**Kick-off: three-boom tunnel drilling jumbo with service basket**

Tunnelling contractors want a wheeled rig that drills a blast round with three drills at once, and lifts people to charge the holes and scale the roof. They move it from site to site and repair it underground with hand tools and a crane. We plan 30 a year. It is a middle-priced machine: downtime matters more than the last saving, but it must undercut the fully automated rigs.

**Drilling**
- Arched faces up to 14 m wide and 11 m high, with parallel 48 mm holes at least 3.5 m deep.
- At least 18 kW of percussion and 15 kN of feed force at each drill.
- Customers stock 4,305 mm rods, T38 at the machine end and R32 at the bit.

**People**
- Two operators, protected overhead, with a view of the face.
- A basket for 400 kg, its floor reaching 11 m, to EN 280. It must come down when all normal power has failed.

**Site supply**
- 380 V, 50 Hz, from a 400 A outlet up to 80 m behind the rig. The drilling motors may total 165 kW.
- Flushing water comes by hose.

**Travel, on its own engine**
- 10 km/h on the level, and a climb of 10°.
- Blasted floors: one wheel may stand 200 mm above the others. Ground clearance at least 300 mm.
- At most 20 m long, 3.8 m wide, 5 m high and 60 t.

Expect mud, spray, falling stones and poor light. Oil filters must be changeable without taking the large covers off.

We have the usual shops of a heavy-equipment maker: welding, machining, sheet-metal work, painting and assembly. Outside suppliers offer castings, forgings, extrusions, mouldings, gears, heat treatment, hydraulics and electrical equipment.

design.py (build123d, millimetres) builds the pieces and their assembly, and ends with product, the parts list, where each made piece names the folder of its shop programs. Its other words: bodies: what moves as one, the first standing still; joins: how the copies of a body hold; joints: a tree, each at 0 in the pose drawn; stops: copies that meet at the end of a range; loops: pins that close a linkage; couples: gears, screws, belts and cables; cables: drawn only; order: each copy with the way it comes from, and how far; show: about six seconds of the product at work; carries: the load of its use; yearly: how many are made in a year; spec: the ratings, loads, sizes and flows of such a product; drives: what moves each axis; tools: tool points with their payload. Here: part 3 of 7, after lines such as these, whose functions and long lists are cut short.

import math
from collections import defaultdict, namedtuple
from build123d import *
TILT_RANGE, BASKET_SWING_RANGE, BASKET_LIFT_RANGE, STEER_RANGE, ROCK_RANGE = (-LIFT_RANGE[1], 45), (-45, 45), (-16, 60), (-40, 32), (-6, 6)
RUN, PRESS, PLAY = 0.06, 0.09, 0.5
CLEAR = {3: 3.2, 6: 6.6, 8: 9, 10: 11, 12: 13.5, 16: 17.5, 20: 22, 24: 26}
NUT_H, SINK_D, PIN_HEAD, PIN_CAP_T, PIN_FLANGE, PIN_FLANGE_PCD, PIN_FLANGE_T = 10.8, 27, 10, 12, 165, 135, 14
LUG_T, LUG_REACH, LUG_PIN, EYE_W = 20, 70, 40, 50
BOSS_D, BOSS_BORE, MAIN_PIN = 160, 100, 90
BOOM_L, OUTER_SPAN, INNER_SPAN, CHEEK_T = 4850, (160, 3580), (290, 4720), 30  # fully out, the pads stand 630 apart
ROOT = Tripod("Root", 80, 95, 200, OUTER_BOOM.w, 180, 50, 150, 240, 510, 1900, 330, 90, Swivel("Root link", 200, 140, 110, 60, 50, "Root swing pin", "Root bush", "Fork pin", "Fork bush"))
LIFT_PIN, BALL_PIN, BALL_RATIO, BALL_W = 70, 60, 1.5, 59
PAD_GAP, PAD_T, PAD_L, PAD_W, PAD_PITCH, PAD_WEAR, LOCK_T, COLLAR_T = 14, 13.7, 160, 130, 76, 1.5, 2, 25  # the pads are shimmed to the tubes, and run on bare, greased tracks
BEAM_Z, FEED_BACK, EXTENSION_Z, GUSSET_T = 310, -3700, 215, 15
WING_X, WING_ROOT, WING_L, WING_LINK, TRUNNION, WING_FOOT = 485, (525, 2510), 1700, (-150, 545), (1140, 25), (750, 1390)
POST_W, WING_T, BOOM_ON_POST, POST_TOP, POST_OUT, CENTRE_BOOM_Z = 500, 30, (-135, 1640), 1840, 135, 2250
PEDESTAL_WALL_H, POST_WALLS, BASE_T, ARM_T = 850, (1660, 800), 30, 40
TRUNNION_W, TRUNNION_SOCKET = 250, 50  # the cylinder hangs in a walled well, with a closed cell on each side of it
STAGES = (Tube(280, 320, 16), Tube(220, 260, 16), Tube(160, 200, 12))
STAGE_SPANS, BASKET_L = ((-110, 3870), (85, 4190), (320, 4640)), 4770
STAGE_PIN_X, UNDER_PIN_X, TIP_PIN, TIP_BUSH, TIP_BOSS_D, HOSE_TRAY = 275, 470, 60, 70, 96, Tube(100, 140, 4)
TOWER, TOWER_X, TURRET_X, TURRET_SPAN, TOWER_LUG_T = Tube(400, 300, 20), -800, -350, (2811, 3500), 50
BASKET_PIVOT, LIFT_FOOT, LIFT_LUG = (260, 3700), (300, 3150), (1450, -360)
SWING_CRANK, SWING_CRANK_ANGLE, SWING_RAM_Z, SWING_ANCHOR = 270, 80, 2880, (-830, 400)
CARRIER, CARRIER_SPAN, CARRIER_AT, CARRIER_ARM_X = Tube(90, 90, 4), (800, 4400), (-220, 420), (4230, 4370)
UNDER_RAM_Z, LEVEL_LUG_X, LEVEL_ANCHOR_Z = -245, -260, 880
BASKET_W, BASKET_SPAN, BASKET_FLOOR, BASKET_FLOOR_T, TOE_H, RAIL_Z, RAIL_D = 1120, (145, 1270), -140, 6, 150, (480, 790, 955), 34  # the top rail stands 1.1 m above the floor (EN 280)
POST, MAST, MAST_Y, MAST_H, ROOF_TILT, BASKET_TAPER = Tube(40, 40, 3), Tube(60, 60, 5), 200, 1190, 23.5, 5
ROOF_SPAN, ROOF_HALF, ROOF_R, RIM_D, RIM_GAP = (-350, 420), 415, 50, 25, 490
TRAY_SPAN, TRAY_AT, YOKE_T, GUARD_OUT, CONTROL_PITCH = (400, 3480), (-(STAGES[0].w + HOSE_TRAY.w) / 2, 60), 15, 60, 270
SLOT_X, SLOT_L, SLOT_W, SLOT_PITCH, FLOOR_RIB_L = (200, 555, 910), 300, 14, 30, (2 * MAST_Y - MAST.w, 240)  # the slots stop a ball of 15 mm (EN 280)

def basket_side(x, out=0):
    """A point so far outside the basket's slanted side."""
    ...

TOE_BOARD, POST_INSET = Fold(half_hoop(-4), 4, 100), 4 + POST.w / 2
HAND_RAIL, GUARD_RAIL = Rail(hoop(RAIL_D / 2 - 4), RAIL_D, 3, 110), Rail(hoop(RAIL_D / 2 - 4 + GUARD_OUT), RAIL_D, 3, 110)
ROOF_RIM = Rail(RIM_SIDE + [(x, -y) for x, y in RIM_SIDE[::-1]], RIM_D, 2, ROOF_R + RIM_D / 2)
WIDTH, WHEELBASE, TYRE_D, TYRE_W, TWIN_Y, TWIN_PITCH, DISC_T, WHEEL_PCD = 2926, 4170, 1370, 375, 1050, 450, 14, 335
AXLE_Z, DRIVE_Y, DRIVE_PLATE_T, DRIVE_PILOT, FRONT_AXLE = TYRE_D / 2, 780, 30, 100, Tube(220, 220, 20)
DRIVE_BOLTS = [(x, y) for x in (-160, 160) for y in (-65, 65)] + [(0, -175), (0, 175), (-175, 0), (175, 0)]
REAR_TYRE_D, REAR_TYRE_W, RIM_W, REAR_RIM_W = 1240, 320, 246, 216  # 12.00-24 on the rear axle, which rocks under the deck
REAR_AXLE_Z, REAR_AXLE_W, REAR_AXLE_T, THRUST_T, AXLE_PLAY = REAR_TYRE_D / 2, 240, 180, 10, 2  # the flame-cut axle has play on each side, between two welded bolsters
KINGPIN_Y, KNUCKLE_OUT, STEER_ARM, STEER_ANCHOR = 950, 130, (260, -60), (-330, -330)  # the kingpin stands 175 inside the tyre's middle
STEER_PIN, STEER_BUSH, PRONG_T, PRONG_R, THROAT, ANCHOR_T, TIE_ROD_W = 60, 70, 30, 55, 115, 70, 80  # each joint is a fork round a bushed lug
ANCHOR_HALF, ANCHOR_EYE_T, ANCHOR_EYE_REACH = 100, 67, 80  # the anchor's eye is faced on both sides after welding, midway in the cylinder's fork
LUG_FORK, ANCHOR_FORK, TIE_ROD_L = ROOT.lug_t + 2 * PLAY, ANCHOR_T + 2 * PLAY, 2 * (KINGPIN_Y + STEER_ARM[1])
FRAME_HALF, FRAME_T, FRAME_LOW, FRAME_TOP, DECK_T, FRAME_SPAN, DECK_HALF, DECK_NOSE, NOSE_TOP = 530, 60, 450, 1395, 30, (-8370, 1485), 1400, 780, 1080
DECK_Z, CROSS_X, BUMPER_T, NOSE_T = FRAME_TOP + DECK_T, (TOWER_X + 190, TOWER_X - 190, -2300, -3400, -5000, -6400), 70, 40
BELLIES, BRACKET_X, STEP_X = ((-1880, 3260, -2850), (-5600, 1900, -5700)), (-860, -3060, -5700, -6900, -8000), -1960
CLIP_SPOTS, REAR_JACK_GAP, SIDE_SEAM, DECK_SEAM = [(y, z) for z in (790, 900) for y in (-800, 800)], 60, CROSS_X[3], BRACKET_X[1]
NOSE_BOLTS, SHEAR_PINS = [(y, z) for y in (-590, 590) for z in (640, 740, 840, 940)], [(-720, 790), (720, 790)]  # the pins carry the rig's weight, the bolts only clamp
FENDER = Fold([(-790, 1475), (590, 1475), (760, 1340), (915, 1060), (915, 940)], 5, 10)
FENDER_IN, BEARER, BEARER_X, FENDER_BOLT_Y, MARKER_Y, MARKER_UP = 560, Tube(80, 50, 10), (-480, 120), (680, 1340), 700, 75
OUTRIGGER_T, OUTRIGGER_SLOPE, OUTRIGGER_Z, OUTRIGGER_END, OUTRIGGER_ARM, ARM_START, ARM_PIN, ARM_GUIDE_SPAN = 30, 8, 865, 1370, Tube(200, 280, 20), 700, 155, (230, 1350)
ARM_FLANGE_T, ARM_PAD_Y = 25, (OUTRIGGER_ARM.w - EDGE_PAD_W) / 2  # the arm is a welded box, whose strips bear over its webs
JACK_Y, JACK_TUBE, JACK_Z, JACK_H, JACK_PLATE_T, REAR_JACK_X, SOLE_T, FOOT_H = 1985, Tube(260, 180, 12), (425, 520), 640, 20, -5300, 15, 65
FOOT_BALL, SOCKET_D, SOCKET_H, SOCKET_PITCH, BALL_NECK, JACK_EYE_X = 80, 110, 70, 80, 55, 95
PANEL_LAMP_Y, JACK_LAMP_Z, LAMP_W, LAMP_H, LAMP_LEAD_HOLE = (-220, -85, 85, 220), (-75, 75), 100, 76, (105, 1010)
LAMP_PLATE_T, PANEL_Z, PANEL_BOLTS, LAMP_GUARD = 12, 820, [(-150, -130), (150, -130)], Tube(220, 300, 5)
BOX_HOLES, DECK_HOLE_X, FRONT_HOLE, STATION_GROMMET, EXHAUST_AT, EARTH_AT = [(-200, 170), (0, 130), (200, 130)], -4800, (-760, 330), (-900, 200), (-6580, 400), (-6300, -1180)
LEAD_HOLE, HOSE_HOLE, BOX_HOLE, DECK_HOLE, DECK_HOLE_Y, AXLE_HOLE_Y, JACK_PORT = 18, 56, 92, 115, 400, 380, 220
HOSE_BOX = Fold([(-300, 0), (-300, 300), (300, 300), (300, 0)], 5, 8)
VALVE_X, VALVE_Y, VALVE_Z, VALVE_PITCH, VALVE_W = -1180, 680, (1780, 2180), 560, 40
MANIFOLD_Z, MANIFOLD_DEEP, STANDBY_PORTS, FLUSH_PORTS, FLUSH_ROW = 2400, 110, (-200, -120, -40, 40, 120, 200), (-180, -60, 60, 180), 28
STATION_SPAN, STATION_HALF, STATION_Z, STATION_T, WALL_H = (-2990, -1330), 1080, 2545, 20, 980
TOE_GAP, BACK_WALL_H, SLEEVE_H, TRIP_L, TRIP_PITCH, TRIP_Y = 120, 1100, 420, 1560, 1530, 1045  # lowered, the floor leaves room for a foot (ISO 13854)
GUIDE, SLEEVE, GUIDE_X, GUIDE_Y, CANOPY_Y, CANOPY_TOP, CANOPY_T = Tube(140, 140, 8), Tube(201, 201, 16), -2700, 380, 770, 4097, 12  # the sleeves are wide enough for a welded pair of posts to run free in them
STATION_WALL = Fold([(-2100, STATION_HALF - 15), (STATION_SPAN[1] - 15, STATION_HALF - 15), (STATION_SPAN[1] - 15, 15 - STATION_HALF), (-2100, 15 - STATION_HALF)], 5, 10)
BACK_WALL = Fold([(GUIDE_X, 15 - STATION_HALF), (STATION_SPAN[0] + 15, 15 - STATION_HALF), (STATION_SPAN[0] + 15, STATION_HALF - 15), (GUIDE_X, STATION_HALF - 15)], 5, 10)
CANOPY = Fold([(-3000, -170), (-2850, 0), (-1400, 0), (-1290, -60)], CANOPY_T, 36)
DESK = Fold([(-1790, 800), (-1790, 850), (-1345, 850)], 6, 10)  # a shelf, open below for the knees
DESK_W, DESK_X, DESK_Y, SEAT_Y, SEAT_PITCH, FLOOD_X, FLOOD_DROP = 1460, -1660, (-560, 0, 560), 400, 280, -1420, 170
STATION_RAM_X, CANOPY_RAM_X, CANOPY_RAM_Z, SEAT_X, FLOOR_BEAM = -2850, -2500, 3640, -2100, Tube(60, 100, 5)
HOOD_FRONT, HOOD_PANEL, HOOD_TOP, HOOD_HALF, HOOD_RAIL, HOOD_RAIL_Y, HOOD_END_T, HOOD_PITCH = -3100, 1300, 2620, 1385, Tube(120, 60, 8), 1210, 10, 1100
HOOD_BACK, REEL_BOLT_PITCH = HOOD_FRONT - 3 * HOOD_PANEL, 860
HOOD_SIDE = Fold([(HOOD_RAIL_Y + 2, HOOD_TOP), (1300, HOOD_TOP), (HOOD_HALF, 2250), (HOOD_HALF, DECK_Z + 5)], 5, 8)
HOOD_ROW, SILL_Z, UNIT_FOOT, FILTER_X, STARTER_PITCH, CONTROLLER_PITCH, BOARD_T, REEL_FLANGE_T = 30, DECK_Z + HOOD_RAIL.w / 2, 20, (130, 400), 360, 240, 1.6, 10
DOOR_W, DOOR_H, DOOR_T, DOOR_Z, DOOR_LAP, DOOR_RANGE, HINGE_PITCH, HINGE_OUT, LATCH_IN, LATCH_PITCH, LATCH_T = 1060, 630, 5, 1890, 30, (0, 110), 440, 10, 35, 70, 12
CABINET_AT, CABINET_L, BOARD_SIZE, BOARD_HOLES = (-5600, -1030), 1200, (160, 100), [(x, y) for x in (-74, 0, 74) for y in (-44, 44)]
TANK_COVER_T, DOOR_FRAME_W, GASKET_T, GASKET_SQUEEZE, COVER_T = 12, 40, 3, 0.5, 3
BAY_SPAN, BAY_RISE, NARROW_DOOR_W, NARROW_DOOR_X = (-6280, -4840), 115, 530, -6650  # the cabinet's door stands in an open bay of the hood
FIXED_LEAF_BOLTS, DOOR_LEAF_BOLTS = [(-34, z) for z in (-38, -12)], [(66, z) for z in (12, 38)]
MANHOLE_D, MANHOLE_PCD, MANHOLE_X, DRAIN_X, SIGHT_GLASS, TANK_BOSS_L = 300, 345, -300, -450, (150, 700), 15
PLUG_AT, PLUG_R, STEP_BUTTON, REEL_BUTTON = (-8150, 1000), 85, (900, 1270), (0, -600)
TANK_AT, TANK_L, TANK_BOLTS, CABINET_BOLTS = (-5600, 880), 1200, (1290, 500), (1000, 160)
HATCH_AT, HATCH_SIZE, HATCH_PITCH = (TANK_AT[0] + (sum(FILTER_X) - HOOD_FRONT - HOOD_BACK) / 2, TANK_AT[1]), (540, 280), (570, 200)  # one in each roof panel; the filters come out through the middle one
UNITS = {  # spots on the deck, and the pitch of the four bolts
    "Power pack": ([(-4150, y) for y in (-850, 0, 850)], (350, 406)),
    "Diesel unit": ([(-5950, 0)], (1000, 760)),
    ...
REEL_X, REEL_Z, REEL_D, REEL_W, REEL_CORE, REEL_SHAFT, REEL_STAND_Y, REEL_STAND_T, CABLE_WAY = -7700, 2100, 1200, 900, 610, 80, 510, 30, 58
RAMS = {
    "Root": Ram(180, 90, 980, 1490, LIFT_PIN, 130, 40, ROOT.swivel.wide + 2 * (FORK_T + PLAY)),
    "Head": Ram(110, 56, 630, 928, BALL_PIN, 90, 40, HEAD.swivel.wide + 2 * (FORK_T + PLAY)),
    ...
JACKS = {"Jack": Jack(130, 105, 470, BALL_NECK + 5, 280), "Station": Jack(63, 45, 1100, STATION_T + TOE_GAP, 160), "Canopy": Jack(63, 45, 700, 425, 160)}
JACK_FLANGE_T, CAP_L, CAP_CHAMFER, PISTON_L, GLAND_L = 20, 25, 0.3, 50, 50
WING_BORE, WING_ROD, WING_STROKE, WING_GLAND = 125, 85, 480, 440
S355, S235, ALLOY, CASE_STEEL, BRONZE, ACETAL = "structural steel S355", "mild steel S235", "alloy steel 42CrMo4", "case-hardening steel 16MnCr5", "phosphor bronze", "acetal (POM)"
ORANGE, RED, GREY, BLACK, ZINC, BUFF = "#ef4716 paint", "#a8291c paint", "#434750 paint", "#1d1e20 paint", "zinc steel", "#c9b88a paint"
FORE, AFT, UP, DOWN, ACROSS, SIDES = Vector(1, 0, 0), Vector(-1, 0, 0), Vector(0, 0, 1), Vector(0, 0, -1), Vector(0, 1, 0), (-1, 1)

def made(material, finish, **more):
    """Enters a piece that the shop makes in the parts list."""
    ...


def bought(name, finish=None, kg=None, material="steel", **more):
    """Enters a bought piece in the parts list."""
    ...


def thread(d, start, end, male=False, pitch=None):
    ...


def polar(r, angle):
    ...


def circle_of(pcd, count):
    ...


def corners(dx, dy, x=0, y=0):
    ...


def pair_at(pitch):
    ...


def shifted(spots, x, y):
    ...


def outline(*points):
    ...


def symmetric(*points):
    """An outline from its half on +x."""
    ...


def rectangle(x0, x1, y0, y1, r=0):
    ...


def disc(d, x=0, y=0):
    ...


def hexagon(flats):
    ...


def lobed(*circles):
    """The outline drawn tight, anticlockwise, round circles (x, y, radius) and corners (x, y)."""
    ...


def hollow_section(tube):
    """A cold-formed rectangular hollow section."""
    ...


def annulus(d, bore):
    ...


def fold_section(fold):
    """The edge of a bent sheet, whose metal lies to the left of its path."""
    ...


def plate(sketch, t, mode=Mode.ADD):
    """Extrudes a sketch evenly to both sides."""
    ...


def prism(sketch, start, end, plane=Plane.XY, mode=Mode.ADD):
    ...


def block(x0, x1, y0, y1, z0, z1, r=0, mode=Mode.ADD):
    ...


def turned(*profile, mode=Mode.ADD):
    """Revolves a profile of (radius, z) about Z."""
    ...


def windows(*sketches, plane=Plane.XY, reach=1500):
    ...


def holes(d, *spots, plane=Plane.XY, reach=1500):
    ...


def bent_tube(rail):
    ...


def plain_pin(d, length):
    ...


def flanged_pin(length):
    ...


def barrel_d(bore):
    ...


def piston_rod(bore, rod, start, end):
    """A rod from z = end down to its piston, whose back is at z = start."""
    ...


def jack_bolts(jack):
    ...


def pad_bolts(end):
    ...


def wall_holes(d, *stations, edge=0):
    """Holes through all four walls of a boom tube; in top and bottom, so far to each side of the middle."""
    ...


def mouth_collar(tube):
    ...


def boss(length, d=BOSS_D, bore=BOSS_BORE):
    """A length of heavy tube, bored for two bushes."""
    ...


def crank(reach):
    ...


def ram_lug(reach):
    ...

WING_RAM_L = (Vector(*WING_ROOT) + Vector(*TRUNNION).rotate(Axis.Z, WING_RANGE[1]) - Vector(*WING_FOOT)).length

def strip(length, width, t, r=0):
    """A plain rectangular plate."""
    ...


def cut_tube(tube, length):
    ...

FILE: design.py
STUD = [thread(10, (0, 0, 0), (0, 0, -11), True)]


@bought("survey prism with M10 stud", BLACK, 0.6, "aluminium", threads=STUD)
def make_survey_prism():
    with BuildPart() as p:
        turned((0, -11), (5, -11), (5, 0), (14, 0), (14, 40), (35, 40), (35, 85), (55, 85), (55, 90), (0, 90))
    return p.part


def lamp(w, h):
    with BuildPart() as p:
        block(-w / 2, w / 2, -h / 2, h / 2, 0, 45, 10)
        prism(disc(10), -11, 0)
        for x, y in corners(w / 2 - 4, h / 2 - 4):
            prism(rectangle(x - w / 4 + 5, x + w / 4 - 5, y - h / 4 + 5, y + h / 4 - 5, 5), 43, 45, mode=Mode.SUBTRACT)
    return p.part


@bought("LED work lamp 24 V 18 W with M10 stud", "white plastic", 0.5, "aluminium", threads=STUD)
def make_work_lamp():
    return lamp(LAMP_W, LAMP_H)


@bought("LED flood lamp 24 V 70 W with M10 stud", "white plastic", 2.4, "aluminium", threads=STUD)
def make_flood_lamp():
    return lamp(250, 180)


WING_RAM = f"hydraulic trunnion cylinder {WING_BORE}/{WING_ROD} x {WING_STROKE}, 210 bar, with load-holding valve and stroke transducer"


@bought(WING_RAM, ORANGE, 50)
def make_wing_barrel():
    top, r = WING_GLAND - GLAND_L, barrel_d(WING_BORE) / 2
    bottom = top - WING_STROKE - PISTON_L
    with BuildPart() as p:
        turned((0, bottom - CAP_L), (r, bottom - CAP_L), (r, top), (r + 10, top), (r + 10, WING_GLAND), (0, WING_GLAND))
        plate(Plane.XZ * disc(140), TRUNNION_W)
        turned((0, bottom), (WING_BORE / 2, bottom), (WING_BORE / 2, top), (WING_ROD / 2, top), (WING_ROD / 2, WING_GLAND), (0, WING_GLAND), mode=Mode.SUBTRACT)
        for s in SIDES:
            holes(MAIN_PIN, plane=Plane.XZ.offset(s * TRUNNION_W / 2), reach=TRUNNION_SOCKET)
    return p.part


@bought(WING_RAM, "chrome", 92)
def make_wing_rod():
    with BuildPart() as p:
        piston_rod(WING_BORE, WING_ROD, round(WING_GLAND - GLAND_L - PISTON_L - WING_RAM_L) - 3, -75)
        plate(Plane.XZ * lobed((0, 0, 60), (-30, -75), (30, -75)), 70)
        holes(BALL_PIN, plane=Plane.XZ)
    return p.part

@made(S355, GREY)
def make_wing_foot_lug():
    with BuildPart() as p:
        plate(lobed((*WING_FOOT, 75), (FRAME_HALF, DECK_Z + BASE_T), (FRAME_HALF, 1275)), WING_T)
        holes(BALL_PIN, WING_FOOT)
    return p.part


# ---------------------------------------------------------------- Basket boom and basket


@made(S355, ORANGE)
def make_tower():
    return cut_tube(TOWER, TURRET_SPAN[1] + 80 - DECK_Z)


@made(S355, ORANGE)
def make_tower_cap():
    return strip(TOWER.w, TOWER.h, 12, 2 * TOWER.wall)


@made(S355, ORANGE)
def make_tower_lug():
    back = TOWER_X + TOWER.w / 2 - TURRET_X
    with BuildPart() as p:
        plate(lobed((0, 0, 110), (back, 110), (back, -110)), TOWER_LUG_T)
        holes(MAIN_PIN)
    return p.part


@made(S355, ORANGE)
def make_swing_anchor():
    """Wraps the tower's corner, and holds the cylinder out where its barrel clears the tower at full swing."""
    (x, y), back, half = SWING_ANCHOR, TOWER_X - TURRET_X - TOWER.w / 2, TOWER.h / 2
    with BuildPart() as p:
        plate(outline((x + 45, y + 45, 40), (x - 45, y + 45, 40), (x - 100, half, 80), (back, 10 - half), (back, half), (back + 170, half), (back + 170, half + 35), (x + 45, y - 90, 20)), LUG_T)
        holes(LUG_PIN, SWING_ANCHOR)
    return p.part


@made(S355, ORANGE)
def make_turret_boss():
    return boss(TURRET_SPAN[1] - TURRET_SPAN[0])


@made(S355, ORANGE)
def make_turret_shelf():
    half = STAGES[0].w / 2 + PLAY
    with BuildPart() as p:
        plate(lobed((0, 0, 125), (40, -half), (220, -half), (220, half), (40, half)), CHEEK_T)
        holes(BOSS_D + 0.4)
    return p.part


@made(S355, ORANGE)
def make_turret_cheek():
    with BuildPart() as p:
        plate(lobed((*LIFT_FOOT, 90), (*BASKET_PIVOT, 120), (40, 3480), (40, 2980), (230, 2980)), CHEEK_T)
        holes(MAIN_PIN, BASKET_PIVOT)
        holes(LIFT_PIN, LIFT_FOOT)
    return p.part


@made(S355, ORANGE)
def make_swing_crank():
    return crank(SWING_CRANK)


@made(S355, ORANGE)
def make_outer_stage():
    with BuildPart() as p:
        prism(hollow_section(STAGES[0]), *STAGE_SPANS[0])
        holes(BOSS_BORE, plane=Plane.YZ)
        wall_holes(CLEAR[12], *pad_bolts(STAGE_SPANS[0][1]))
    return p.part


@made(S355, ORANGE)
def make_middle_stage():
    with BuildPart() as p:
        prism(hollow_section(STAGES[1]), *STAGE_SPANS[1])
        holes(LUG_PIN, (0, STAGE_PIN_X), plane=Plane.YZ)
        wall_holes(12, *pad_bolts(STAGE_SPANS[1][0] + PAD_L))
        wall_holes(CLEAR[12], *pad_bolts(STAGE_SPANS[1][1]))
    return p.part


@made(S355, ORANGE)
def make_inner_stage():
    with BuildPart() as p:
        prism(hollow_section(STAGES[2]), *STAGE_SPANS[2])
        holes(LUG_PIN, (0, STAGE_PIN_X + RAMS["Stage"].closed), plane=Plane.YZ)
        wall_holes(12, *pad_bolts(STAGE_SPANS[2][0] + PAD_L))
    return p.part


@made(S355, ORANGE)
def make_outer_collar():
    return mouth_collar(STAGES[0])


@made(S355, ORANGE)
def make_middle_collar():
    return mouth_collar(STAGES[1])


@made(S355, ORANGE)
def make_stage_boss():
    return boss(STAGES[0].w - 2 * STAGES[0].wall)


@made(S355, ORANGE)
def make_stage_lug():
    return ram_lug(-UNDER_RAM_Z - STAGES[1].h / 2)


@made(S355, ORANGE)
def make_under_lug():
    return ram_lug(-UNDER_RAM_Z - STAGES[0].h / 2)


@made(S355, ORANGE)
def make_lift_rib():
    with BuildPart() as p:
        plate(outline((0, -105), (60, -105, 10), (60, -50, 10), (10, 105), (0, 105)), GUSSET_T)
    return p.part


@made(S355, ORANGE)
def make_hose_carrier():
    """Rides with the inner stage, and draws the hoses out of the loop that lies on the outer one."""
    return cut_tube(CARRIER, CARRIER_SPAN[1] - CARRIER_SPAN[0])


@made(S355, ORANGE)
def make_carrier_arm():
    wall, y, z = -STAGES[2].w / 2, CARRIER_AT[0], CARRIER_AT[1] - CARRIER.h / 2
    with BuildPart() as p:
        plate(outline((wall, -20), (wall, 70), (y + 35, 70, 30), (y + 35, z), (y - 35, z), (y - 35, -20, 60)), COLLAR_T)
    return p.part


@made(S355, ORANGE)
def make_hose_tray():
    return cut_tube(HOSE_TRAY, TRAY_SPAN[1] - TRAY_SPAN[0])


@made(S355, ORANGE)
def make_tip_cheek():
    with BuildPart() as p:
        plate(lobed((0, 0, 68), (-380, 70), (-380, -70)), CHEEK_T)
        holes(TIP_BOSS_D + 0.4)
    return p.part


@made(S355, ORANGE)
def make_tip_boss():
    return boss(STAGES[2].w + 2 * CHEEK_T, TIP_BOSS_D, TIP_BUSH)


@made(S355, ORANGE)
def make_basket_lug():
    with BuildPart() as p:
        plate(lobed((0, 0, 60), (30, -200), (LUG_REACH, -200), (LUG_REACH, 50)), LUG_T)
        holes(TIP_PIN)
    return p.part


@made(S355, ORANGE)
def make_basket_yoke():
    with BuildPart() as p:
        plate(rectangle(-MAST_Y - 25, MAST_Y + 25, -90, 90, 10), YOKE_T)
        holes(6, *pair_at(CONTROL_PITCH))
    return p.part


@made(S235, ORANGE)
def make_basket_floor():
    with BuildPart() as p:
        edge = [(*basket_side(x), TOE_BOARD.r + TOE_BOARD.t) for x in BASKET_SPAN]
        plate(outline(*((x, -y, r) for x, y, r in edge), *edge[::-1]), BASKET_FLOOR_T)
        slots = [k * SLOT_PITCH for k in range(-16, 17) if abs(abs(k * SLOT_PITCH) - MAST_Y) > (MAST.w + SLOT_W) / 2]
        windows(*(rectangle(x, x + SLOT_L, y - SLOT_W / 2, y + SLOT_W / 2) for x in SLOT_X for y in slots if abs(y) < basket_side(x + SLOT_L, -55)[1]))
    return p.part


@made(S235, "#f9753a paint")
def make_toe_board():
    with BuildPart() as p:
        plate(fold_section(TOE_BOARD), TOE_H)
    return p.part


@made(S235, ORANGE)
def make_floor_joist():
    return cut_tube(MAST, BASKET_SPAN[1] - BASKET_SPAN[0] + MAST.w - 20)


@made(S235, ORANGE)
def make_floor_rib():
    return cut_tube(POST, FLOOR_RIB_L[0])


@made(S235, ORANGE)
def make_floor_side_rib():
    return cut_tube(POST, FLOOR_RIB_L[1])


@made(S235, ORANGE)
def make_roof_gusset():
    with BuildPart() as p:
        plate(outline((0, -220), polar(240, ROOF_TILT), (0, 0)), 10)
    return p.part


@made(S235, ORANGE)
def make_prism_plate():
    with BuildPart() as p:
        plate(rectangle(-45, 70, -80, 80, 10), LAMP_PLATE_T)
        holes(10)
    return p.part


@made(S235, ORANGE)
def make_basket_mast():
    with BuildPart() as p:
        prism(hollow_section(MAST), BASKET_FLOOR, MAST_H + 60)
        split(bisect_by=Plane(Pos(0, 0, MAST_H) * Rot(0, -ROOF_TILT, 0)), keep=Keep.BOTTOM)
    return p.part


@made(S235, ORANGE)
def make_basket_post():
    return cut_tube(POST, RAIL_Z[-1] + 15 - BASKET_FLOOR - BASKET_FLOOR_T)


@made(S235, ORANGE)
def make_rail_spacer():
    seat = GUARD_OUT + RAIL_D / 2
    with BuildPart() as p:
        plate(outline((0, -40), (seat, -28), (seat, 0), (0, 0)), 8)
        holes(RAIL_D + 0.1, (seat, 0))
    return p.part


@made(S235, ORANGE)
def make_hand_rail():
    with BuildPart() as p:
        bent_tube(HAND_RAIL)
    return p.part


@made(S235, ORANGE)
def make_guard_rail():
    with BuildPart() as p:
        bent_tube(GUARD_RAIL)
    return p.part


@made(S235, ORANGE)
def make_roof_joist():
    return cut_tube(POST, 710)


@made(S235, "#ff9a5c paint")
def make_basket_roof():
    with BuildPart() as p:
        plate(rectangle(ROOF_SPAN[0] + 0.1, ROOF_SPAN[1] - 0.1, 0.1 - ROOF_HALF, ROOF_HALF - 0.1, ROOF_R), BASKET_FLOOR_T)
    return p.part


@made(S235, ORANGE)
def make_roof_rim():
    with BuildPart() as p:
        bent_tube(ROOF_RIM)
    return p.part


@bought("CAN control desk 24 V with two joysticks, stop button and reset button", BLACK, 4, "ABS")
def make_control_desk():
    with BuildPart() as p:
        block(-CONTROL_PITCH / 2 - 15, CONTROL_PITCH / 2 + 15, -70, 70, 0, 10, 10)
        block(-115, 115, -70, 70, 10, 70, 10)
        for x in (-75, 75):
            prism(disc(12, x), 70, 130)
            prism(disc(30, x), 130, 170)
        prism(disc(40), 70, 95)
        holes(CLEAR[6], *pair_at(CONTROL_PITCH))
    return p.part


# ---------------------------------------------------------------- Frame, axles and wheels

FRAME_INSIDE = FRAME_HALF - FRAME_T
NOSE_SLOPE = math.degrees(math.atan2(FRAME_TOP - NOSE_TOP, FRAME_SPAN[1] - DECK_NOSE))


@made(S355, GREY)
def make_front_frame_side():
    nose, half = FRAME_SPAN[1], FRONT_AXLE.w / 2 + 0.2
    with BuildPart() as p:
        plate(outline((SIDE_SEAM, FRAME_LOW), (-200, FRAME_LOW), (nose, 600), (nose, NOSE_TOP), (DECK_NOSE, FRAME_TOP), (SIDE_SEAM, FRAME_TOP)), FRAME_T)
        windows(rectangle(-half, half, AXLE_Z - half, AXLE_Z + half, 2 * FRONT_AXLE.wall))
    return p.part


@made(S355, GREY)
def make_rear_frame_side():
    """The lower, front part of its arch's roof is the stop of the rocking axle."""
    back, x, rock = FRAME_SPAN[0], -WHEELBASE, math.radians(ROCK_RANGE[1])
    top = REAR_AXLE_Z + REAR_AXLE_T / 2 / math.cos(rock) + FRAME_HALF * math.tan(rock)
    arch = [(x - 500, FRAME_LOW), (x - 450, 980, 60), (x - 110, 980, 40), (x - 110, top), (x + 400, top, 60), (x + 430, FRAME_LOW)]
    with BuildPart() as p:
        plate(outline((back, 800), (-6600, FRAME_LOW), *arch, (SIDE_SEAM, FRAME_LOW), (SIDE_SEAM, FRAME_TOP), (back, FRAME_TOP)), FRAME_T)
    return p.part


@made(S355, GREY)
def make_axle_bolster():
    with BuildPart() as p:
        plate(symmetric((95, REAR_AXLE_Z - 90, 80), (180, 880, 60), (FRAME_INSIDE, 1000), (FRAME_INSIDE, FRAME_TOP)), FRAME_T)
        holes(MAIN_PIN, (0, REAR_AXLE_Z))
        windows(rectangle(-200, 200, 1000, 1200, 60))
    return p.part


@made(S355, GREY)
def make_cross_plate():
    with BuildPart() as p:
        plate(rectangle(-FRAME_INSIDE, FRAME_INSIDE, FRAME_LOW + DECK_T, FRAME_TOP), NOSE_T)
        windows(rectangle(-200, 200, 850, 1150, 100))
    return p.part


def belly(middle, length, hand_hole):
    with BuildPart() as p:
        plate(rectangle(-length / 2, length / 2, -FRAME_INSIDE, FRAME_INSIDE), DECK_T)
        holes(400, (hand_hole - middle, 0))
    return p.part


@made(S355, GREY)
def make_front_belly():
    return belly(*BELLIES[0])


@made(S355, GREY)
def make_rear_belly():
    return belly(*BELLIES[1])


@made(S355, GREY)
def make_front_deck():
    edge = [(DECK_SEAM, DECK_HALF), (-800, DECK_HALF, 40), (-800, FRAME_HALF, 20), (DECK_NOSE, FRAME_HALF)]
    with BuildPart() as p:
        plate(outline(*((x, -y, *r) for x, y, *r in edge), *edge[::-1]), DECK_T)
        holes(DECK_HOLE, *((FRONT_HOLE[0], s * FRONT_HOLE[1]) for s in SIDES))
        holes(CLEAR[20], (STATION_RAM_X, 0))
    return p.part


@made(S355, GREY)
def make_rear_deck():
    with BuildPart() as p:
        plate(rectangle(FRAME_SPAN[0], DECK_SEAM, -DECK_HALF, DECK_HALF), DECK_T)
        holes(16, *(bolt for spots, pitch in UNITS.values() for spot in spots for bolt in corners(*pitch, *spot)))
        holes(16, *corners(*TANK_BOLTS, *TANK_AT), *corners(*CABINET_BOLTS, *CABINET_AT), *corners(REEL_BOLT_PITCH, 2 * REEL_STAND_Y, REEL_X))
        holes(DECK_HOLE, *((DECK_HOLE_X, s * DECK_HOLE_Y) for s in SIDES), EXHAUST_AT, (TANK_AT[0] + DRAIN_X, TANK_AT[1]))
        holes(16, EARTH_AT)
    return p.part


@made(S355, GREY)
def make_deck_bracket():
    with BuildPart() as p:
        plate(outline((FRAME_HALF, 900), (DECK_HALF - 20, 1280, 20), (DECK_HALF - 20, FRAME_TOP), (FRAME_HALF, FRAME_TOP)), DECK_T)
    return p.part


@made(S355, GREY)
def make_bumper():
    with BuildPart() as p:
        plate(symmetric((900, 760, 100), (DECK_HALF, 1000, 60), (DECK_HALF, DECK_Z, 20)), BUMPER_T)
    return p.part


@made(S355, GREY)
def make_side_step():
    with BuildPart() as p:
        plate(symmetric((320, 460, 40), (340, 1100, 60), (1050, 1150, 40), (1050, FRAME_TOP)), 20)
        windows(*(rectangle(-250, 250, z, z + 220, 30) for z in (520, 820, 1120)))
        holes(10, STEP_BUTTON)
    return p.part


def shear_pin_screws():
    return [spot for centre in SHEAR_PINS for spot in shifted(circle_of(PIN_FLANGE_PCD, 4), *centre)]


@made(S355, GREY)
def make_frame_nose():
    with BuildPart() as p:
        plate(symmetric((830, 595, 30), (830, 900, 30), (600, NOSE_TOP, 30)), NOSE_T)
        windows(rectangle(-230, 230, 770, 880, 40), rectangle(-175, 175, 940, 1200, 40))
        holes(CLEAR[24], *NOSE_BOLTS)
        holes(MAIN_PIN, *SHEAR_PINS)
        holes(12, *shear_pin_screws())
    return p.part


@made(ALLOY, "blackened steel")
def make_shear_pin():
    return flanged_pin(NOSE_T + OUTRIGGER_T)


@made(S355, GREY)
def make_nose_cover():
    with BuildPart() as p:
        plate(rectangle(0, 740, -FRAME_HALF, FRAME_HALF), 20)
        windows(*(rectangle(430, 700, s * 390 - 75, s * 390 + 75, 15) for s in SIDES))
    return p.part


@made(S355, GREY)
def make_front_axle():
    half = DRIVE_Y - DRIVE_PLATE_T
    with BuildPart() as p:
        prism(hollow_section(FRONT_AXLE), 0, 2 * half)
        holes(HOSE_HOLE, *((0, half + s * AXLE_HOLE_Y) for s in SIDES), plane=Plane.XZ.offset(-FRONT_AXLE.h / 2), reach=30)
    return p.part


@made(S355, GREY)
def make_drive_plate():
    with BuildPart() as p:
        plate(annulus(420, DRIVE_PILOT), DRIVE_PLATE_T)
        holes(CLEAR[20], *DRIVE_BOLTS)
    return p.part


@made(S355, GREY)
def make_rear_axle():
    half = REAR_AXLE_W / 2
    with BuildPart() as p:
        plate(lobed((0, -KINGPIN_Y, 80), (half, -130), (half, 130), (0, KINGPIN_Y, 80), (-half, 130), (-half, -130)), REAR_AXLE_T)
        holes(ROOT.bush, (0, -KINGPIN_Y), (0, KINGPIN_Y))
        holes(BOSS_BORE, plane=Plane.YZ)
    return p.part


@made(BRONZE, "bronze")
def make_kingpin_washer():
    with BuildPart() as p:
        plate(annulus(150, ROOT.pin + 0.4), THRUST_T)
    return p.part


@made(S355, GREY)
def make_knuckle_lug():
    out = KNUCKLE_OUT - DRIVE_PLATE_T
    with BuildPart() as p:
        plate(lobed((0, 0, 85), (*STEER_ARM, STEER_PIN), (130, out), (-110, out)), ROOT.lug_t)
        holes(ROOT.pin)
        holes(STEER_BUSH, STEER_ARM)
    return p.part


ANCHOR_EYE_SPAN = [STEER_ANCHOR[0] + s * ANCHOR_EYE_REACH for s in SIDES]
ANCHOR_EYE_FACES = [(ANCHOR_FORK - ANCHOR_T + s * ANCHOR_EYE_T) / 2 for s in SIDES]


def anchor_blank():
    with BuildPart() as p:
        plate(lobed((STEER_ANCHOR[0], 0, STEER_PIN), (80, -ANCHOR_HALF), (80, ANCHOR_HALF)), ANCHOR_T)
        holes(STEER_BUSH, (STEER_ANCHOR[0], 0))
    return p.part


@made(S355, GREY)
def make_steering_anchor():
    with BuildPart() as p:
        add(anchor_blank())
        for s, z in zip(SIDES, ANCHOR_EYE_FACES):
            block(*ANCHOR_EYE_SPAN, -ANCHOR_HALF, ANCHOR_HALF, z, s * ANCHOR_T, mode=Mode.SUBTRACT)
    return p.part


@made(S355, GREY)
def make_tie_rod():
    return strip(TIE_ROD_L - 2 * THROAT, LUG_FORK, TIE_ROD_W)


@made(S355, GREY)
def make_tie_rod_prong():
    half = TIE_ROD_W / 2 - 10
    with BuildPart() as p:
        plate(lobed((0, 0, PRONG_R), (THROAT + 140, -half), (THROAT + 140, half)), PRONG_T)
        holes(STEER_PIN)
    return p.part


WHEEL_DRIVE, HUB_FACE = "hydraulic wheel motor with planetary gear and spring-applied brake, 22 kN m", TWIN_Y - DISC_T - DRIVE_Y


@bought(WHEEL_DRIVE, BLACK, 95, threads=[thread(20, (x, y, 0), (x, y, 30)) for x, y in DRIVE_BOLTS])
def make_drive_case():
    pilot = (DRIVE_PILOT - RUN) / 2
    with BuildPart() as p:
        turned((0, 2 - DRIVE_PLATE_T), (pilot - 2, 2 - DRIVE_PLATE_T), (pilot, 4 - DRIVE_PLATE_T), (pilot, 0), (200, 0), (200, 30), (140, 30), (140, 120), (80, 120), (80, 260), (100, 260), (100, 320), (0, 320))
        holes(20, *DRIVE_BOLTS)
    return p.part


@bought(WHEEL_DRIVE, BLACK, 90, threads=[thread(20, (x, y, HUB_FACE), (x, y, HUB_FACE - 30)) for x, y in circle_of(WHEEL_PCD, 10)])
def make_drive_hub():
    with BuildPart() as p:
        turned((80.1, 120.2), (140, 120.2), (140, HUB_FACE - 30), (195, HUB_FACE - 30), (195, HUB_FACE), (140, HUB_FACE), (140, 380, 20), (0, 380), (0, 320.2), (100.1, 320.2), (100.1, 259.8), (80.1, 259.8))
        holes(20, *circle_of(WHEEL_PCD, 10))
    return p.part


WHEEL, REAR_WHEEL = (f"wheel with mining tyre {size} on a 10-hole disc rim" for size in ("14.00-24", "12.00-24"))


def rim(width):
    near, far = (TWIN_PITCH - width) / 2, (TWIN_PITCH + width) / 2
    with BuildPart() as p:
        turned((140.2, 0), (220, 0), (295, near - 12), (335, near - 12), (335, near), (305, near), (305, far), (335, far), (335, far + 12), (293, far + 12), (293, near + 8), (213, DISC_T), (140.2, DISC_T))
        holes(CLEAR[20], *circle_of(WHEEL_PCD, 10))
    return p.part


def tyre(d, width, rim_width):
    r, half, middle = d / 2, width / 2, TWIN_PITCH / 2
    wall = [(305, rim_width / 2), (336, rim_width / 2), (420, half, 80), (r - 95, half, 150), (r, half - 25, 25)]
    with BuildPart() as p:
        turned(*((a, middle - b, *c) for a, b, *c in wall), *((a, middle + b, *c) for a, b, *c in wall[::-1]))
        for s in SIDES:
            grooves = [Pos(0, 0, middle + s * 115) * Rot(0, 0, 15 * k + s * 3.75) * rectangle(r - 22, r + 5, -18, 18) for k in range(24)]
            extrude(grooves, 90, both=True, mode=Mode.SUBTRACT)
    return p.part


@bought(WHEEL, ORANGE, 95)
def make_wheel_rim():
    return rim(RIM_W)


@bought(WHEEL, "black rubber", 150, "rubber NR")
def make_tyre():
    return tyre(TYRE_D, TYRE_W, RIM_W)


@bought(REAR_WHEEL, ORANGE, 85)
def make_rear_rim():
    return rim(REAR_RIM_W)


@bought(REAR_WHEEL, "black rubber", 120, "rubber NR")
def make_rear_tyre():
    return tyre(REAR_TYRE_D, REAR_TYRE_W, REAR_RIM_W)


@made(S355, GREY)
def make_fender_bearer():
    with BuildPart() as p:
        plate(hollow_section(BEARER), 2 * DECK_HALF)
        holes(10, *((0, s * y) for y in FENDER_BOLT_Y for s in SIDES), plane=Plane.XZ.offset(-BEARER.h / 2), reach=15)
    return p.part


def marker_seat(s):
    """On the outside of a fender's slope, near its inner corner."""
    high, low = (Vector(*point) for point in FENDER.path[2:4])
    slope = (high - low).normalized()
    return Plane(low + slope * MARKER_UP + slope.cross(UP) * FENDER.t + DOWN * (s * MARKER_Y), x_dir=slope, z_dir=slope.cross(UP))


@bought("reflector with M10 stud", "white plastic", 0.05, "PC", threads=STUD)
def make_fender_marker():
    with BuildPart() as p:
        block(-35, 35, -16, 16, 0, 18, 10)
        prism(disc(10), -11, 0)
    return p.part


def fender(s):
    with BuildPart() as p:
        prism(fold_section(FENDER), *sorted((-s * FENDER_IN, -s * WIDTH / 2)))
        holes(CLEAR[10], *((x, -s * y) for x in BEARER_X for y in FENDER_BOLT_Y), plane=Plane.XZ)
        holes(10, plane=marker_seat(s), reach=10)
        windows(rectangle(WING_X - 60, WING_X + 60, *sorted((0, -s * 920)), 25), plane=Plane.XZ)
    return p.part


@made(S235, "#6b707c paint")
def make_left_fender():
    return fender(-1)


@made(S235, "#6b707c paint")
def make_right_fender():
    return fender(1)


@made(S235, GREY)
def make_hose_box():
    with BuildPart() as p:
        plate(fold_section(HOSE_BOX), 400)
    return p.part


@made(S235, BLACK)
def make_hose_box_back():
    with BuildPart() as p:
        plate(rectangle(-305, 305, 0, 305), HOSE_BOX.t)
        holes(BOX_HOLE, *BOX_HOLES)
    return p.part


# ---------------------------------------------------------------- Outriggers and jacks

ARM_END = (JACK_Y - JACK_TUBE.h / 2) / math.cos(math.radians(OUTRIGGER_SLOPE))
ARM_ROD_PIN = ARM_PIN + RAMS["Outrigger"].closed + RAMS["Outrigger"].stroke


def along_arms(*reaches):
    return [(s * y, OUTRIGGER_Z - drop) for y, drop in (polar(reach, OUTRIGGER_SLOPE) for reach in reaches) for s in SIDES]


ARM_PIN_SPOTS, ARM_PADS_END = along_arms(ARM_PIN), ARM_GUIDE_SPAN[1] - 10


def outrigger_plate(d, bolts, *pins):
    with BuildPart() as p:
        plate(symmetric((300, 600, 200), (1280, 445, 200), (OUTRIGGER_END, 470), (OUTRIGGER_END, 865), (0, 1180, 400)), OUTRIGGER_T)
        holes(LUG_PIN, *ARM_PIN_SPOTS)
        holes(CLEAR[12], *along_arms(*pad_bolts(ARM_PADS_END)))
        holes(DECK_HOLE, *((s * LAMP_LEAD_HOLE[0], LAMP_LEAD_HOLE[1]) for s in SIDES))
        holes(d, *bolts)
        for spot in pins:
            holes(MAIN_PIN, spot)
    return p.part


@made(S355, GREY)
def make_outrigger_back():
    return outrigger_plate(24, NOSE_BOLTS, *SHEAR_PINS)


@made(S355, GREY)
def make_outrigger_face():
    return outrigger_plate(10, shifted(PANEL_BOLTS, 0, PANEL_Z) + CLIP_SPOTS)


@made(S355, GREY)
def make_arm_guide():
    half = OUTRIGGER_ARM.w / 2 + PAD_GAP
    with BuildPart() as p:
        plate(rectangle(*ARM_GUIDE_SPAN, -half, half), OUTRIGGER_T)
        holes(CLEAR[12], *((x, s * ARM_PAD_Y) for x in pad_bolts(ARM_PADS_END) for s in SIDES))
    return p.part


@made(S355, GREY)
def make_lashing_eye():
    with BuildPart() as p:
        plate(lobed((0, 75, 40), (-45, 0), (45, 0)), 20)
        holes(36, (0, 75))
    return p.part


@made(S355, GREY)
def make_outrigger_lid():
    return strip(1000, OUTRIGGER_ARM.w + 2 * PAD_GAP, 12)


def arm_end(z):
    """Where the sloping arm meets the upright jack housing, so far above its middle."""
    return ARM_END - z * math.tan(math.radians(OUTRIGGER_SLOPE))


@made(S355, GREY)
def make_arm_web():
    half = OUTRIGGER_ARM.h / 2 - ARM_FLANGE_T
    with BuildPart() as p:
        plate(outline((ARM_START, -half), (arm_end(-half), -half), (arm_end(half), half), (ARM_START, half)), OUTRIGGER_ARM.wall)
        holes(LUG_PIN, (ARM_ROD_PIN, 0))
        holes(12, *((x, 0) for x in pad_bolts(ARM_START + PAD_L)))
    return p.part


@made(S355, GREY)
def make_arm_flange():
    """The lower one stops short of the jack housing, and lets water out."""
    with BuildPart() as p:
        plate(rectangle(ARM_START, arm_end(OUTRIGGER_ARM.h / 2), -OUTRIGGER_ARM.w / 2, OUTRIGGER_ARM.w / 2), ARM_FLANGE_T)
        holes(12, *((x, s * ARM_PAD_Y) for x in pad_bolts(ARM_START + PAD_L) for s in SIDES))
    return p.part


@made(ALLOY, "steel")
def make_arm_pin():
    return plain_pin(LUG_PIN + 0.06, OUTRIGGER_ARM.w - 1)


@made(S355, GREY)
def make_jack_housing():
    with BuildPart() as p:
        prism(hollow_section(JACK_TUBE), 0, JACK_H)
        holes(HOSE_HOLE, (0, JACK_PORT), plane=Plane.XZ.offset(JACK_TUBE.h / 2), reach=15)
    return p.part


@made(S355, GREY)
def make_jack_plate():
    half = JACKS["Jack"].flange / 2
    with BuildPart() as p:
        plate(rectangle(-half, half, -half, half, 22), JACK_PLATE_T)
        holes(barrel_d(JACKS["Jack"].bore) + 1)
        holes(16, *jack_bolts(JACKS["Jack"]))
    return p.part


@made(S355, GREY)
def make_jack_cap():
    with BuildPart() as p:
        plate(rectangle(4 - JACK_TUBE.w / 2, JACK_TUBE.w / 2 - 4, 4 - JACK_TUBE.h / 2, JACK_TUBE.h / 2 - 4, 20), 12)
        holes(56)
        holes(10, (JACK_EYE_X, 0))
    return p.part


@made(S355, GREY)
def make_jack_spacer():
    return strip(200, 500, REAR_JACK_GAP)


@made(S355, BUFF)
def make_foot_sole():
    with BuildPart() as p:
        plate(disc(330), SOLE_T)
        with Locations(*((x, y, SOLE_T / 2) for x, y in pair_at(SOCKET_PITCH))):
            CounterSinkHole(CLEAR[12] / 2, SINK_D / 2 + PAD_WEAR, counter_sink_angle=90)
    return p.part


@made(S355, BUFF)
def make_foot_boss():
    seat = SOCKET_D / 2 + 0.1
    with BuildPart() as p:
        turned((seat, SOLE_T), (90, SOLE_T), (90, 45), (70, FOOT_H), (seat, FOOT_H))
    return p.part


@made(S235, BLACK)
def make_jack_lamp_plate():
    with BuildPart() as p:
        plate(rectangle(-LAMP_GUARD.w / 2 - 5, LAMP_GUARD.w / 2 + 5, -LAMP_GUARD.h / 2 - 5, LAMP_GUARD.h / 2 + 5, 12), LAMP_PLATE_T)
        holes(10, *((0, z) for z in JACK_LAMP_Z))
    return p.part


@made(S235, BLACK)
def make_lamp_guard():
    with BuildPart() as p:
        prism(hollow_section(LAMP_GUARD), 0, 50)
        holes(LEAD_HOLE, *((z, 24) for z in JACK_LAMP_Z), plane=Plane.YZ)
    return p.part


@made(S235, BLACK)
def make_lamp_panel():
    with BuildPart() as p:
        plate(symmetric((230, -190, 20), (300, -60, 20), (300, 90, 20)), LAMP_PLATE_T)
        holes(10, *((y, 0) for y in PANEL_LAMP_Y))
        holes(CLEAR[10], *PANEL_BOLTS)
        holes(58, *shifted(ARM_PIN_SPOTS, 0, -PANEL_Z))
    return p.part


@bought("cable eye with M10 stud", ZINC, 0.08, threads=STUD)
def make_cable_eye():
    with BuildPart() as p:
        turned((0, -11), (5, -11), (5, 0), (14, 0), (14, 6), (0, 6))
        plate(Plane.YZ * disc(50, 0, 27), 12)
        holes(38, (0, 27), plane=Plane.YZ)
    return p.part


# ---------------------------------------------------------------- Operator's station


@made(S355, GREY)
def make_station_guide():
    return cut_tube(GUIDE, STATION_Z + TOE_GAP + SLEEVE_H - DECK_Z)


CANOPY_POST_L, CANOPY_PADS_END = CANOPY_TOP - CANOPY_T - STATION_Z - 10, CANOPY_RAM_Z - STATION_Z - 45


def padded_tube(tube, length, d, *ends):
    """A tube with the screw holes of the pads that end at these places."""
    with BuildPart() as p:
        prism(hollow_section(tube), 0, length)
        wall_holes(d, *(z for end in ends for z in pad_bolts(end)))
    return p.part


@made(S355, ORANGE)
def make_canopy_post():
    return padded_tube(GUIDE, CANOPY_POST_L, 12, PAD_L)


@made(S355, ORANGE)
def make_guide_sleeve():
    return padded_tube(SLEEVE, SLEEVE_H, CLEAR[12], PAD_L + 10, SLEEVE_H)


@made(S355, ORANGE)
def make_canopy_sleeve():
    return padded_tube(SLEEVE, CANOPY_RAM_Z - STATION_Z, CLEAR[12], CANOPY_PADS_END)

@made(S355, RED)
def make_station_floor():
    half = GUIDE.w / 2 + 8
    with BuildPart() as p:
        plate(rectangle(*STATION_SPAN, -STATION_HALF, STATION_HALF, 20), STATION_T)
        windows(*(rectangle(GUIDE_X - half, GUIDE_X + half, s * GUIDE_Y - half, s * GUIDE_Y + half, 12) for s in SIDES))
        holes(52, (STATION_RAM_X, 0))
        holes(8, *corners(TRIP_PITCH, 2 * TRIP_Y, sum(STATION_SPAN) / 2))
        holes(16, *shifted(jack_bolts(JACKS["Station"]), STATION_RAM_X, 0))
        holes(10, *(bolt for s in SIDES for bolt in corners(SEAT_PITCH, SEAT_PITCH, SEAT_X, s * SEAT_Y)))
    return p.part


@made(S235, ORANGE)
def make_station_wall():
    with BuildPart() as p:
        plate(fold_section(STATION_WALL), WALL_H)
        holes(BOX_HOLE, (STATION_GROMMET[0], STATION_GROMMET[1] - WALL_H / 2), plane=Plane.YZ)
    return p.part


@made(S235, ORANGE)
def make_station_back_wall():
    with BuildPart() as p:
        plate(fold_section(BACK_WALL), BACK_WALL_H)
    return p.part


@bought("pressure-sensitive safety edge 24 V on its rail", "black rubber", 1.6, "aluminium")
def make_trip_edge():
    """Stops the station as it comes down on anything."""
    with BuildPart() as p:
        block(-TRIP_L / 2, TRIP_L / 2, -15, 15, 0, 5)
        block(30 - TRIP_L / 2, TRIP_L / 2 - 30, -15, 15, 5, 45)
        holes(CLEAR[8], *pair_at(TRIP_PITCH))
    return p.part


@made(S235, ORANGE)
def make_station_rail():
    return cut_tube(MAST, 1900)


@made(S355, ORANGE)
def make_station_beam():
    return cut_tube(FLOOR_BEAM, STATION_WALL.path[1][0] - GUIDE_X - SLEEVE.w / 2)


@made(S235, GREY)
def make_station_desk():
    with BuildPart() as p:
        plate(fold_section(DESK), DESK_W)
        holes(6, *((DESK_X, y + s * CONTROL_PITCH / 2) for y in DESK_Y for s in SIDES), plane=Plane.XZ)
    return p.part


@made(S235, GREY)
def make_desk_bracket():
    (lip, low), _, (wall, top) = DESK.path
    with BuildPart() as p:
        plate(outline((wall, top - 300), (wall, top), (lip + 20, top), (lip + 20, low)), DESK.t)
    return p.part


@made(S355, ORANGE)
def make_canopy_bridge():
    with BuildPart() as p:
        plate(rectangle(GUIDE_X + SLEEVE.w / 2 - CANOPY_RAM_X, 100, -CANOPY_Y - 60, CANOPY_Y + 60), DECK_T)
        holes(barrel_d(JACKS["Canopy"].bore) + 1)
        holes(16, *jack_bolts(JACKS["Canopy"]))
    return p.part


@made(S355, RED)
def make_canopy():
    with BuildPart() as p:
        plate(fold_section(CANOPY), 2340)
        holes(CLEAR[20], (CANOPY_RAM_X, 0), plane=Plane.XZ)
    return p.part


@made(S355, RED)
def make_canopy_rib():
    with BuildPart() as p:
        plate(outline((GUIDE_X + GUIDE.w / 2, -200), (FLOOD_X - LAMP_PLATE_T, -70), (FLOOD_X - LAMP_PLATE_T, 0), (GUIDE_X + GUIDE.w / 2, 0)), 20)
    return p.part


@made(S235, RED)
def make_flood_plate():
    with BuildPart() as p:
        plate(rectangle(-60, 60, -FLOOD_DROP - 40, 0), LAMP_PLATE_T)
        holes(10, (0, -FLOOD_DROP))
    return p.part


@bought("operator's seat on a pedestal", "black plastic", 28)
def make_seat():
    with BuildPart() as p:
        block(-170, 170, -170, 170, 0, 10, 20)
        prism(disc(120), 10, 400)
        plate(Plane.XZ * outline((-220, 400, 30), (230, 400, 30), (230, 510, 40), (-130, 490, 40), (-180, 1000, 30), (-260, 1000, 30)), 480)
        holes(CLEAR[10], *corners(SEAT_PITCH, SEAT_PITCH), reach=11)
    return p.part


@bought("proportional valve bank, thirteen sections with relief valves and manual overrides, 24 V CAN", BLACK, 48)
def make_valve_bank():
    with BuildPart() as p:
        block(-VALVE_PITCH / 2 - 25, VALVE_PITCH / 2 + 25, -60, 60, 0, 20)
        for x in range(-6 * VALVE_W, 7 * VALVE_W, VALVE_W):
            block(x - VALVE_W / 2 + 1, x + VALVE_W / 2 - 1, -130, 130, 0, 110)
            for y in (-50, 50):
                prism(Pos(x, y) * hexagon(27), 110, 150)
        holes(CLEAR[16], (-VALVE_PITCH / 2, 0), (VALVE_PITCH / 2, 0))
    return p.part


def manifold(ports):
    block(-VALVE_PITCH / 2 - 25, VALVE_PITCH / 2 + 25, -40, 40, 0, 20)
    block(-245, 245, -55, 55, 0, MANIFOLD_DEEP - 30, 6)
    for spot in ports:
        prism(Pos(*spot) * hexagon(41), MANIFOLD_DEEP - 30, MANIFOLD_DEEP)
    holes(CLEAR[16], *pair_at(VALVE_PITCH))


@bought("check valve manifold 250 bar, two inlets and four outlets", BLACK, 14, "aluminium")
def make_standby_manifold():
    """Leads the oil of the diesel or of the emergency pump to all four valve banks."""
    with BuildPart() as p:
        manifold([(x, 0) for x in STANDBY_PORTS])
    return p.part


@bought("flushing valve block, three water and three air solenoid valves, 25 bar, 24 V", BLACK, 16, "aluminium")
def make_flushing_valves():
    with BuildPart() as p:
        manifold([(x, s * FLUSH_ROW) for x in FLUSH_PORTS for s in SIDES])
        for x in FLUSH_PORTS[1:]:
            plate(Plane.XZ * disc(45, x, 45), 160)
    return p.part


@made(S235, BLACK)
def make_valve_panel():
    with BuildPart() as p:
        plate(outline((-430, DECK_Z), (430, DECK_Z), (430, 2480, 60), (-430, 2480, 60)), 20)
        holes(16, *((s * VALVE_PITCH / 2, z) for z in (*VALVE_Z, MANIFOLD_Z) for s in SIDES))
        windows(*(rectangle(-200, 200, z - 45, z + 45, 30) for z in VALVE_Z))
    return p.part


# ---------------------------------------------------------------- Hood, power and reel


@made(S235, ORANGE)
def make_hood_end():
    with BuildPart() as p:
        plate(symmetric((HOOD_HALF, DECK_Z), *((*point, 8) for point in HOOD_SIDE.path[2:0:-1])), HOOD_END_T)
        windows(*(rectangle(-700, 700, z, z + 40, 19) for z in range(1750, 2400, 90)))
        windows(*(rectangle(s * 1200 - 90, s * 1200 + 90, 1450, 1800, 40) for s in SIDES))
    return p.part


def hood_bolts():
    return [(k + 0.5) * HOOD_PANEL + s * HOOD_PITCH / 2 for k in range(3) for s in SIDES]


@made(S235, ORANGE)
def make_hood_rail():
    with BuildPart() as p:
        prism(hollow_section(HOOD_RAIL), 0, 3 * HOOD_PANEL)
        holes(8, *((s * HOOD_ROW, z) for z in hood_bolts() for s in SIDES), plane=Plane.XZ.offset(-HOOD_RAIL.h / 2), reach=10)
    return p.part


def hinge_bolts(spots, door_w):
    return fixings(shifted(spots, -door_w / 2 - HINGE_OUT, 0), HINGE_PITCH)


def hood_sheet(panels, door_w, door_x=0):
    plate(fold_section(HOOD_SIDE), panels * HOOD_PANEL - 6)
    stations = [x - panels * HOOD_PANEL / 2 for x in hood_bolts()[:2 * panels]]
    holes(CLEAR[8], *((HOOD_RAIL_Y + HOOD_ROW, x) for x in stations), plane=Plane.XZ.offset(-HOOD_TOP), reach=10)
    holes(CLEAR[8], *((SILL_Z + HOOD_ROW, x) for x in stations), plane=Plane.YZ)
    windows(rectangle(DOOR_Z - (DOOR_H - DOOR_LAP) / 2, DOOR_Z + (DOOR_H - DOOR_LAP) / 2, door_x + DOOR_LAP - door_w / 2, door_x + door_w / 2 - DOOR_LAP, 30), plane=Plane.YZ)
    holes(6, *((DOOR_Z + z, door_x - x) for x, z in hinge_bolts(FIXED_LEAF_BOLTS, door_w)), plane=Plane.YZ)


@made(S235, ORANGE)
def make_hood_side():
    with BuildPart() as p:
        hood_sheet(1, DOOR_W)
    return p.part


BAY_SIDE_X = HOOD_BACK + HOOD_PANEL


@made(S235, ORANGE)
def make_bay_side():
    eaves, knee = (Vector(*spot) for spot in HOOD_SIDE.path[1:3])
    span = [BAY_SIDE_X - x for x in BAY_SPAN[::-1]]
    with BuildPart() as p:
        hood_sheet(2, NARROW_DOOR_W, BAY_SIDE_X - NARROW_DOOR_X)
        windows(rectangle(DECK_Z + HOOD_RAIL.w, knee.Y + BAY_RISE / 2, *span, 30), plane=Plane.YZ)
        windows(rectangle(-BAY_RISE / 2, BAY_RISE, *span, 30), plane=Plane(knee, x_dir=eaves - knee, z_dir=(eaves - knee).cross(UP)))
    return p.part


def door_fittings(width, lap, *latches):
    """The holes for a door's hinges, and for its latches at these heights."""
    x = width / 2 - lap - LATCH_IN
    windows(*(rectangle(x - 15, x + 53, z - 12, z + 12, 2) for z in latches))
    holes(6, *fixings([(x, z) for z in latches], LATCH_PITCH), *hinge_bolts(DOOR_LEAF_BOLTS, width))


def louvred_door(width, louvre, *columns):
    with BuildPart() as p:
        add(strip(width, DOOR_H, DOOR_T, 20))
        windows(*(rectangle(x - louvre / 2, x + louvre / 2, y - 5, y + 5, 4) for y in range(-210, 211, 35) for x in columns))
        door_fittings(width, DOOR_LAP, 0)
    return p.part


@made(S235, ORANGE)
def make_hood_door():
    return louvred_door(DOOR_W, 380, -230, 190)


@made(S235, ORANGE)
def make_narrow_door():
    return louvred_door(NARROW_DOOR_W, 340, -20)


HINGE, LATCH = f"screw-on friction hinge with a stop at {DOOR_RANGE[1]} deg", "sealed quarter-turn latch with lockable T-handle and detents"
LEAF_T, LEAF_FACE = 5, HINGE_OUT - DOOR_T


@bought(HINGE, ORANGE, 0.25)
def make_hinge_pin_leaf():
    with BuildPart() as p:
        turned((0, -50), (8, -50), (8, -0.1), (4.9, -0.1), (4.9, 50.2), (8, 50.2), (8, 54), (0, 54))
        block(-45, 0, HINGE_OUT - LEAF_T, HINGE_OUT, -50, -0.1)
        for start, top in ((0, -0.1), (9, 25)):
            prism(Rot(0, 0, -DOOR_RANGE[1]) * rectangle(start, 25, LEAF_FACE - 2 * LEAF_T, LEAF_FACE - LEAF_T), -50, top)
        holes(CLEAR[6], *FIXED_LEAF_BOLTS, plane=Plane.XZ)
    return p.part


@bought(HINGE, ORANGE, 0.18)
def make_hinge_eye_leaf():
    with BuildPart() as p:
        prism(disc(16), 0.1, 50)
        block(0, 78, LEAF_FACE - LEAF_T, LEAF_FACE, 0.1, 50)
        holes(10)
        holes(CLEAR[6], *DOOR_LEAF_BOLTS, plane=Plane.XZ)
    return p.part


@bought(LATCH, BLACK, 0.15, "zinc")
def make_latch_case():
    with BuildPart() as p:
        block(-25, 58, -LATCH_PITCH / 2 - 12, LATCH_PITCH / 2 + 12, 0, LATCH_T, 8)
        block(12, 22, -9, -4, LATCH_T, LATCH_T + 5)
        block(-9, -4, 12, 22, LATCH_T, LATCH_T + 5)
        holes(14.2)
        holes(CLEAR[6], *fixings([(0, 0)], LATCH_PITCH))
    return p.part


@bought(LATCH, BLACK, 0.15, "zinc")
def make_latch_handle():
    behind = -DOOR_T - HOOD_SIDE.t - 0.1
    with BuildPart() as p:
        turned((0, behind), (10, behind), (10, -0.1), (7, -0.1), (7, LATCH_T + 0.1), (10, LATCH_T + 0.1), (10, 35), (0, 35))
        block(-40, 40, -10, 10, 35, 50, 8)
        block(0, 20, -4, 4, LATCH_T + 0.1, LATCH_T + 6)
        block(-10, 50, -10, 10, behind - 4, behind, 4)
        windows(*(outline((s * 3, behind), (s * 10, behind - 2), (s * 10, behind)) for s in SIDES), plane=Plane.YZ.offset(35), reach=20)  # the tongue's ramps draw the door in
    return p.part


@made(S235, ORANGE)
def make_hood_roof():
    (length, width), (x, y) = HATCH_SIZE, HATCH_AT
    with BuildPart() as p:
        plate(rectangle(3 - HOOD_PANEL / 2, HOOD_PANEL / 2 - 3, 2 - HOOD_RAIL_Y, HOOD_RAIL_Y - 2, 5), HOOD_SIDE.t)
        holes(CLEAR[8], *corners(HOOD_PITCH, 2 * (HOOD_RAIL_Y - HOOD_ROW)))
        windows(rectangle(x - length / 2, x + length / 2, y - width / 2, y + width / 2, 30))
        holes(6, *corners(*HATCH_PITCH, x, y))
    return p.part


@made(S235, ORANGE)
def make_roof_hatch():
    with BuildPart() as p:
        add(strip(*(size + 2 * DOOR_LAP for size in HATCH_SIZE), COVER_T, 20))
        holes(CLEAR[6], *corners(*HATCH_PITCH))
    return p.part


def unit_base(name):
    dx, dy = UNITS[name][1]
    block(-dx / 2 - 30, dx / 2 + 30, -dy / 2 - 25, dy / 2 + 25, 0, UNIT_FOOT, 10)
    holes(CLEAR[16], *corners(dx, dy))


def drums(height, *spans):
    """Round housings (diameter, from, to) in line along X."""
    for d, start, end in spans:
        prism(disc(d, 0, height), start, end, Plane.YZ)


@bought("motor and pump set: 55 kW 380 V motor, 100 cm3 variable pump, 50 cm3 gear pump, check valves", "#3d5a80 paint", 620)
def make_power_pack():
    with BuildPart() as p:
        unit_base("Power pack")
        block(-200, 200, -140, 140, UNIT_FOOT, 200)
        drums(350, (460, -560, -360), (420, -360, 300), (550, 300, 330), (300, 330, 480), (150, 660, 760))
        prism(Pos(0, 350) * outline(*(polar(210 + 30 * (k % 4 < 2), 3.75 * k) for k in range(96))), -340, 280, Plane.YZ)
        block(480, 660, -110, 110, 230, 480, 20)
        block(-100, 140, -110, 110, 560, 700, 15)
    return p.part
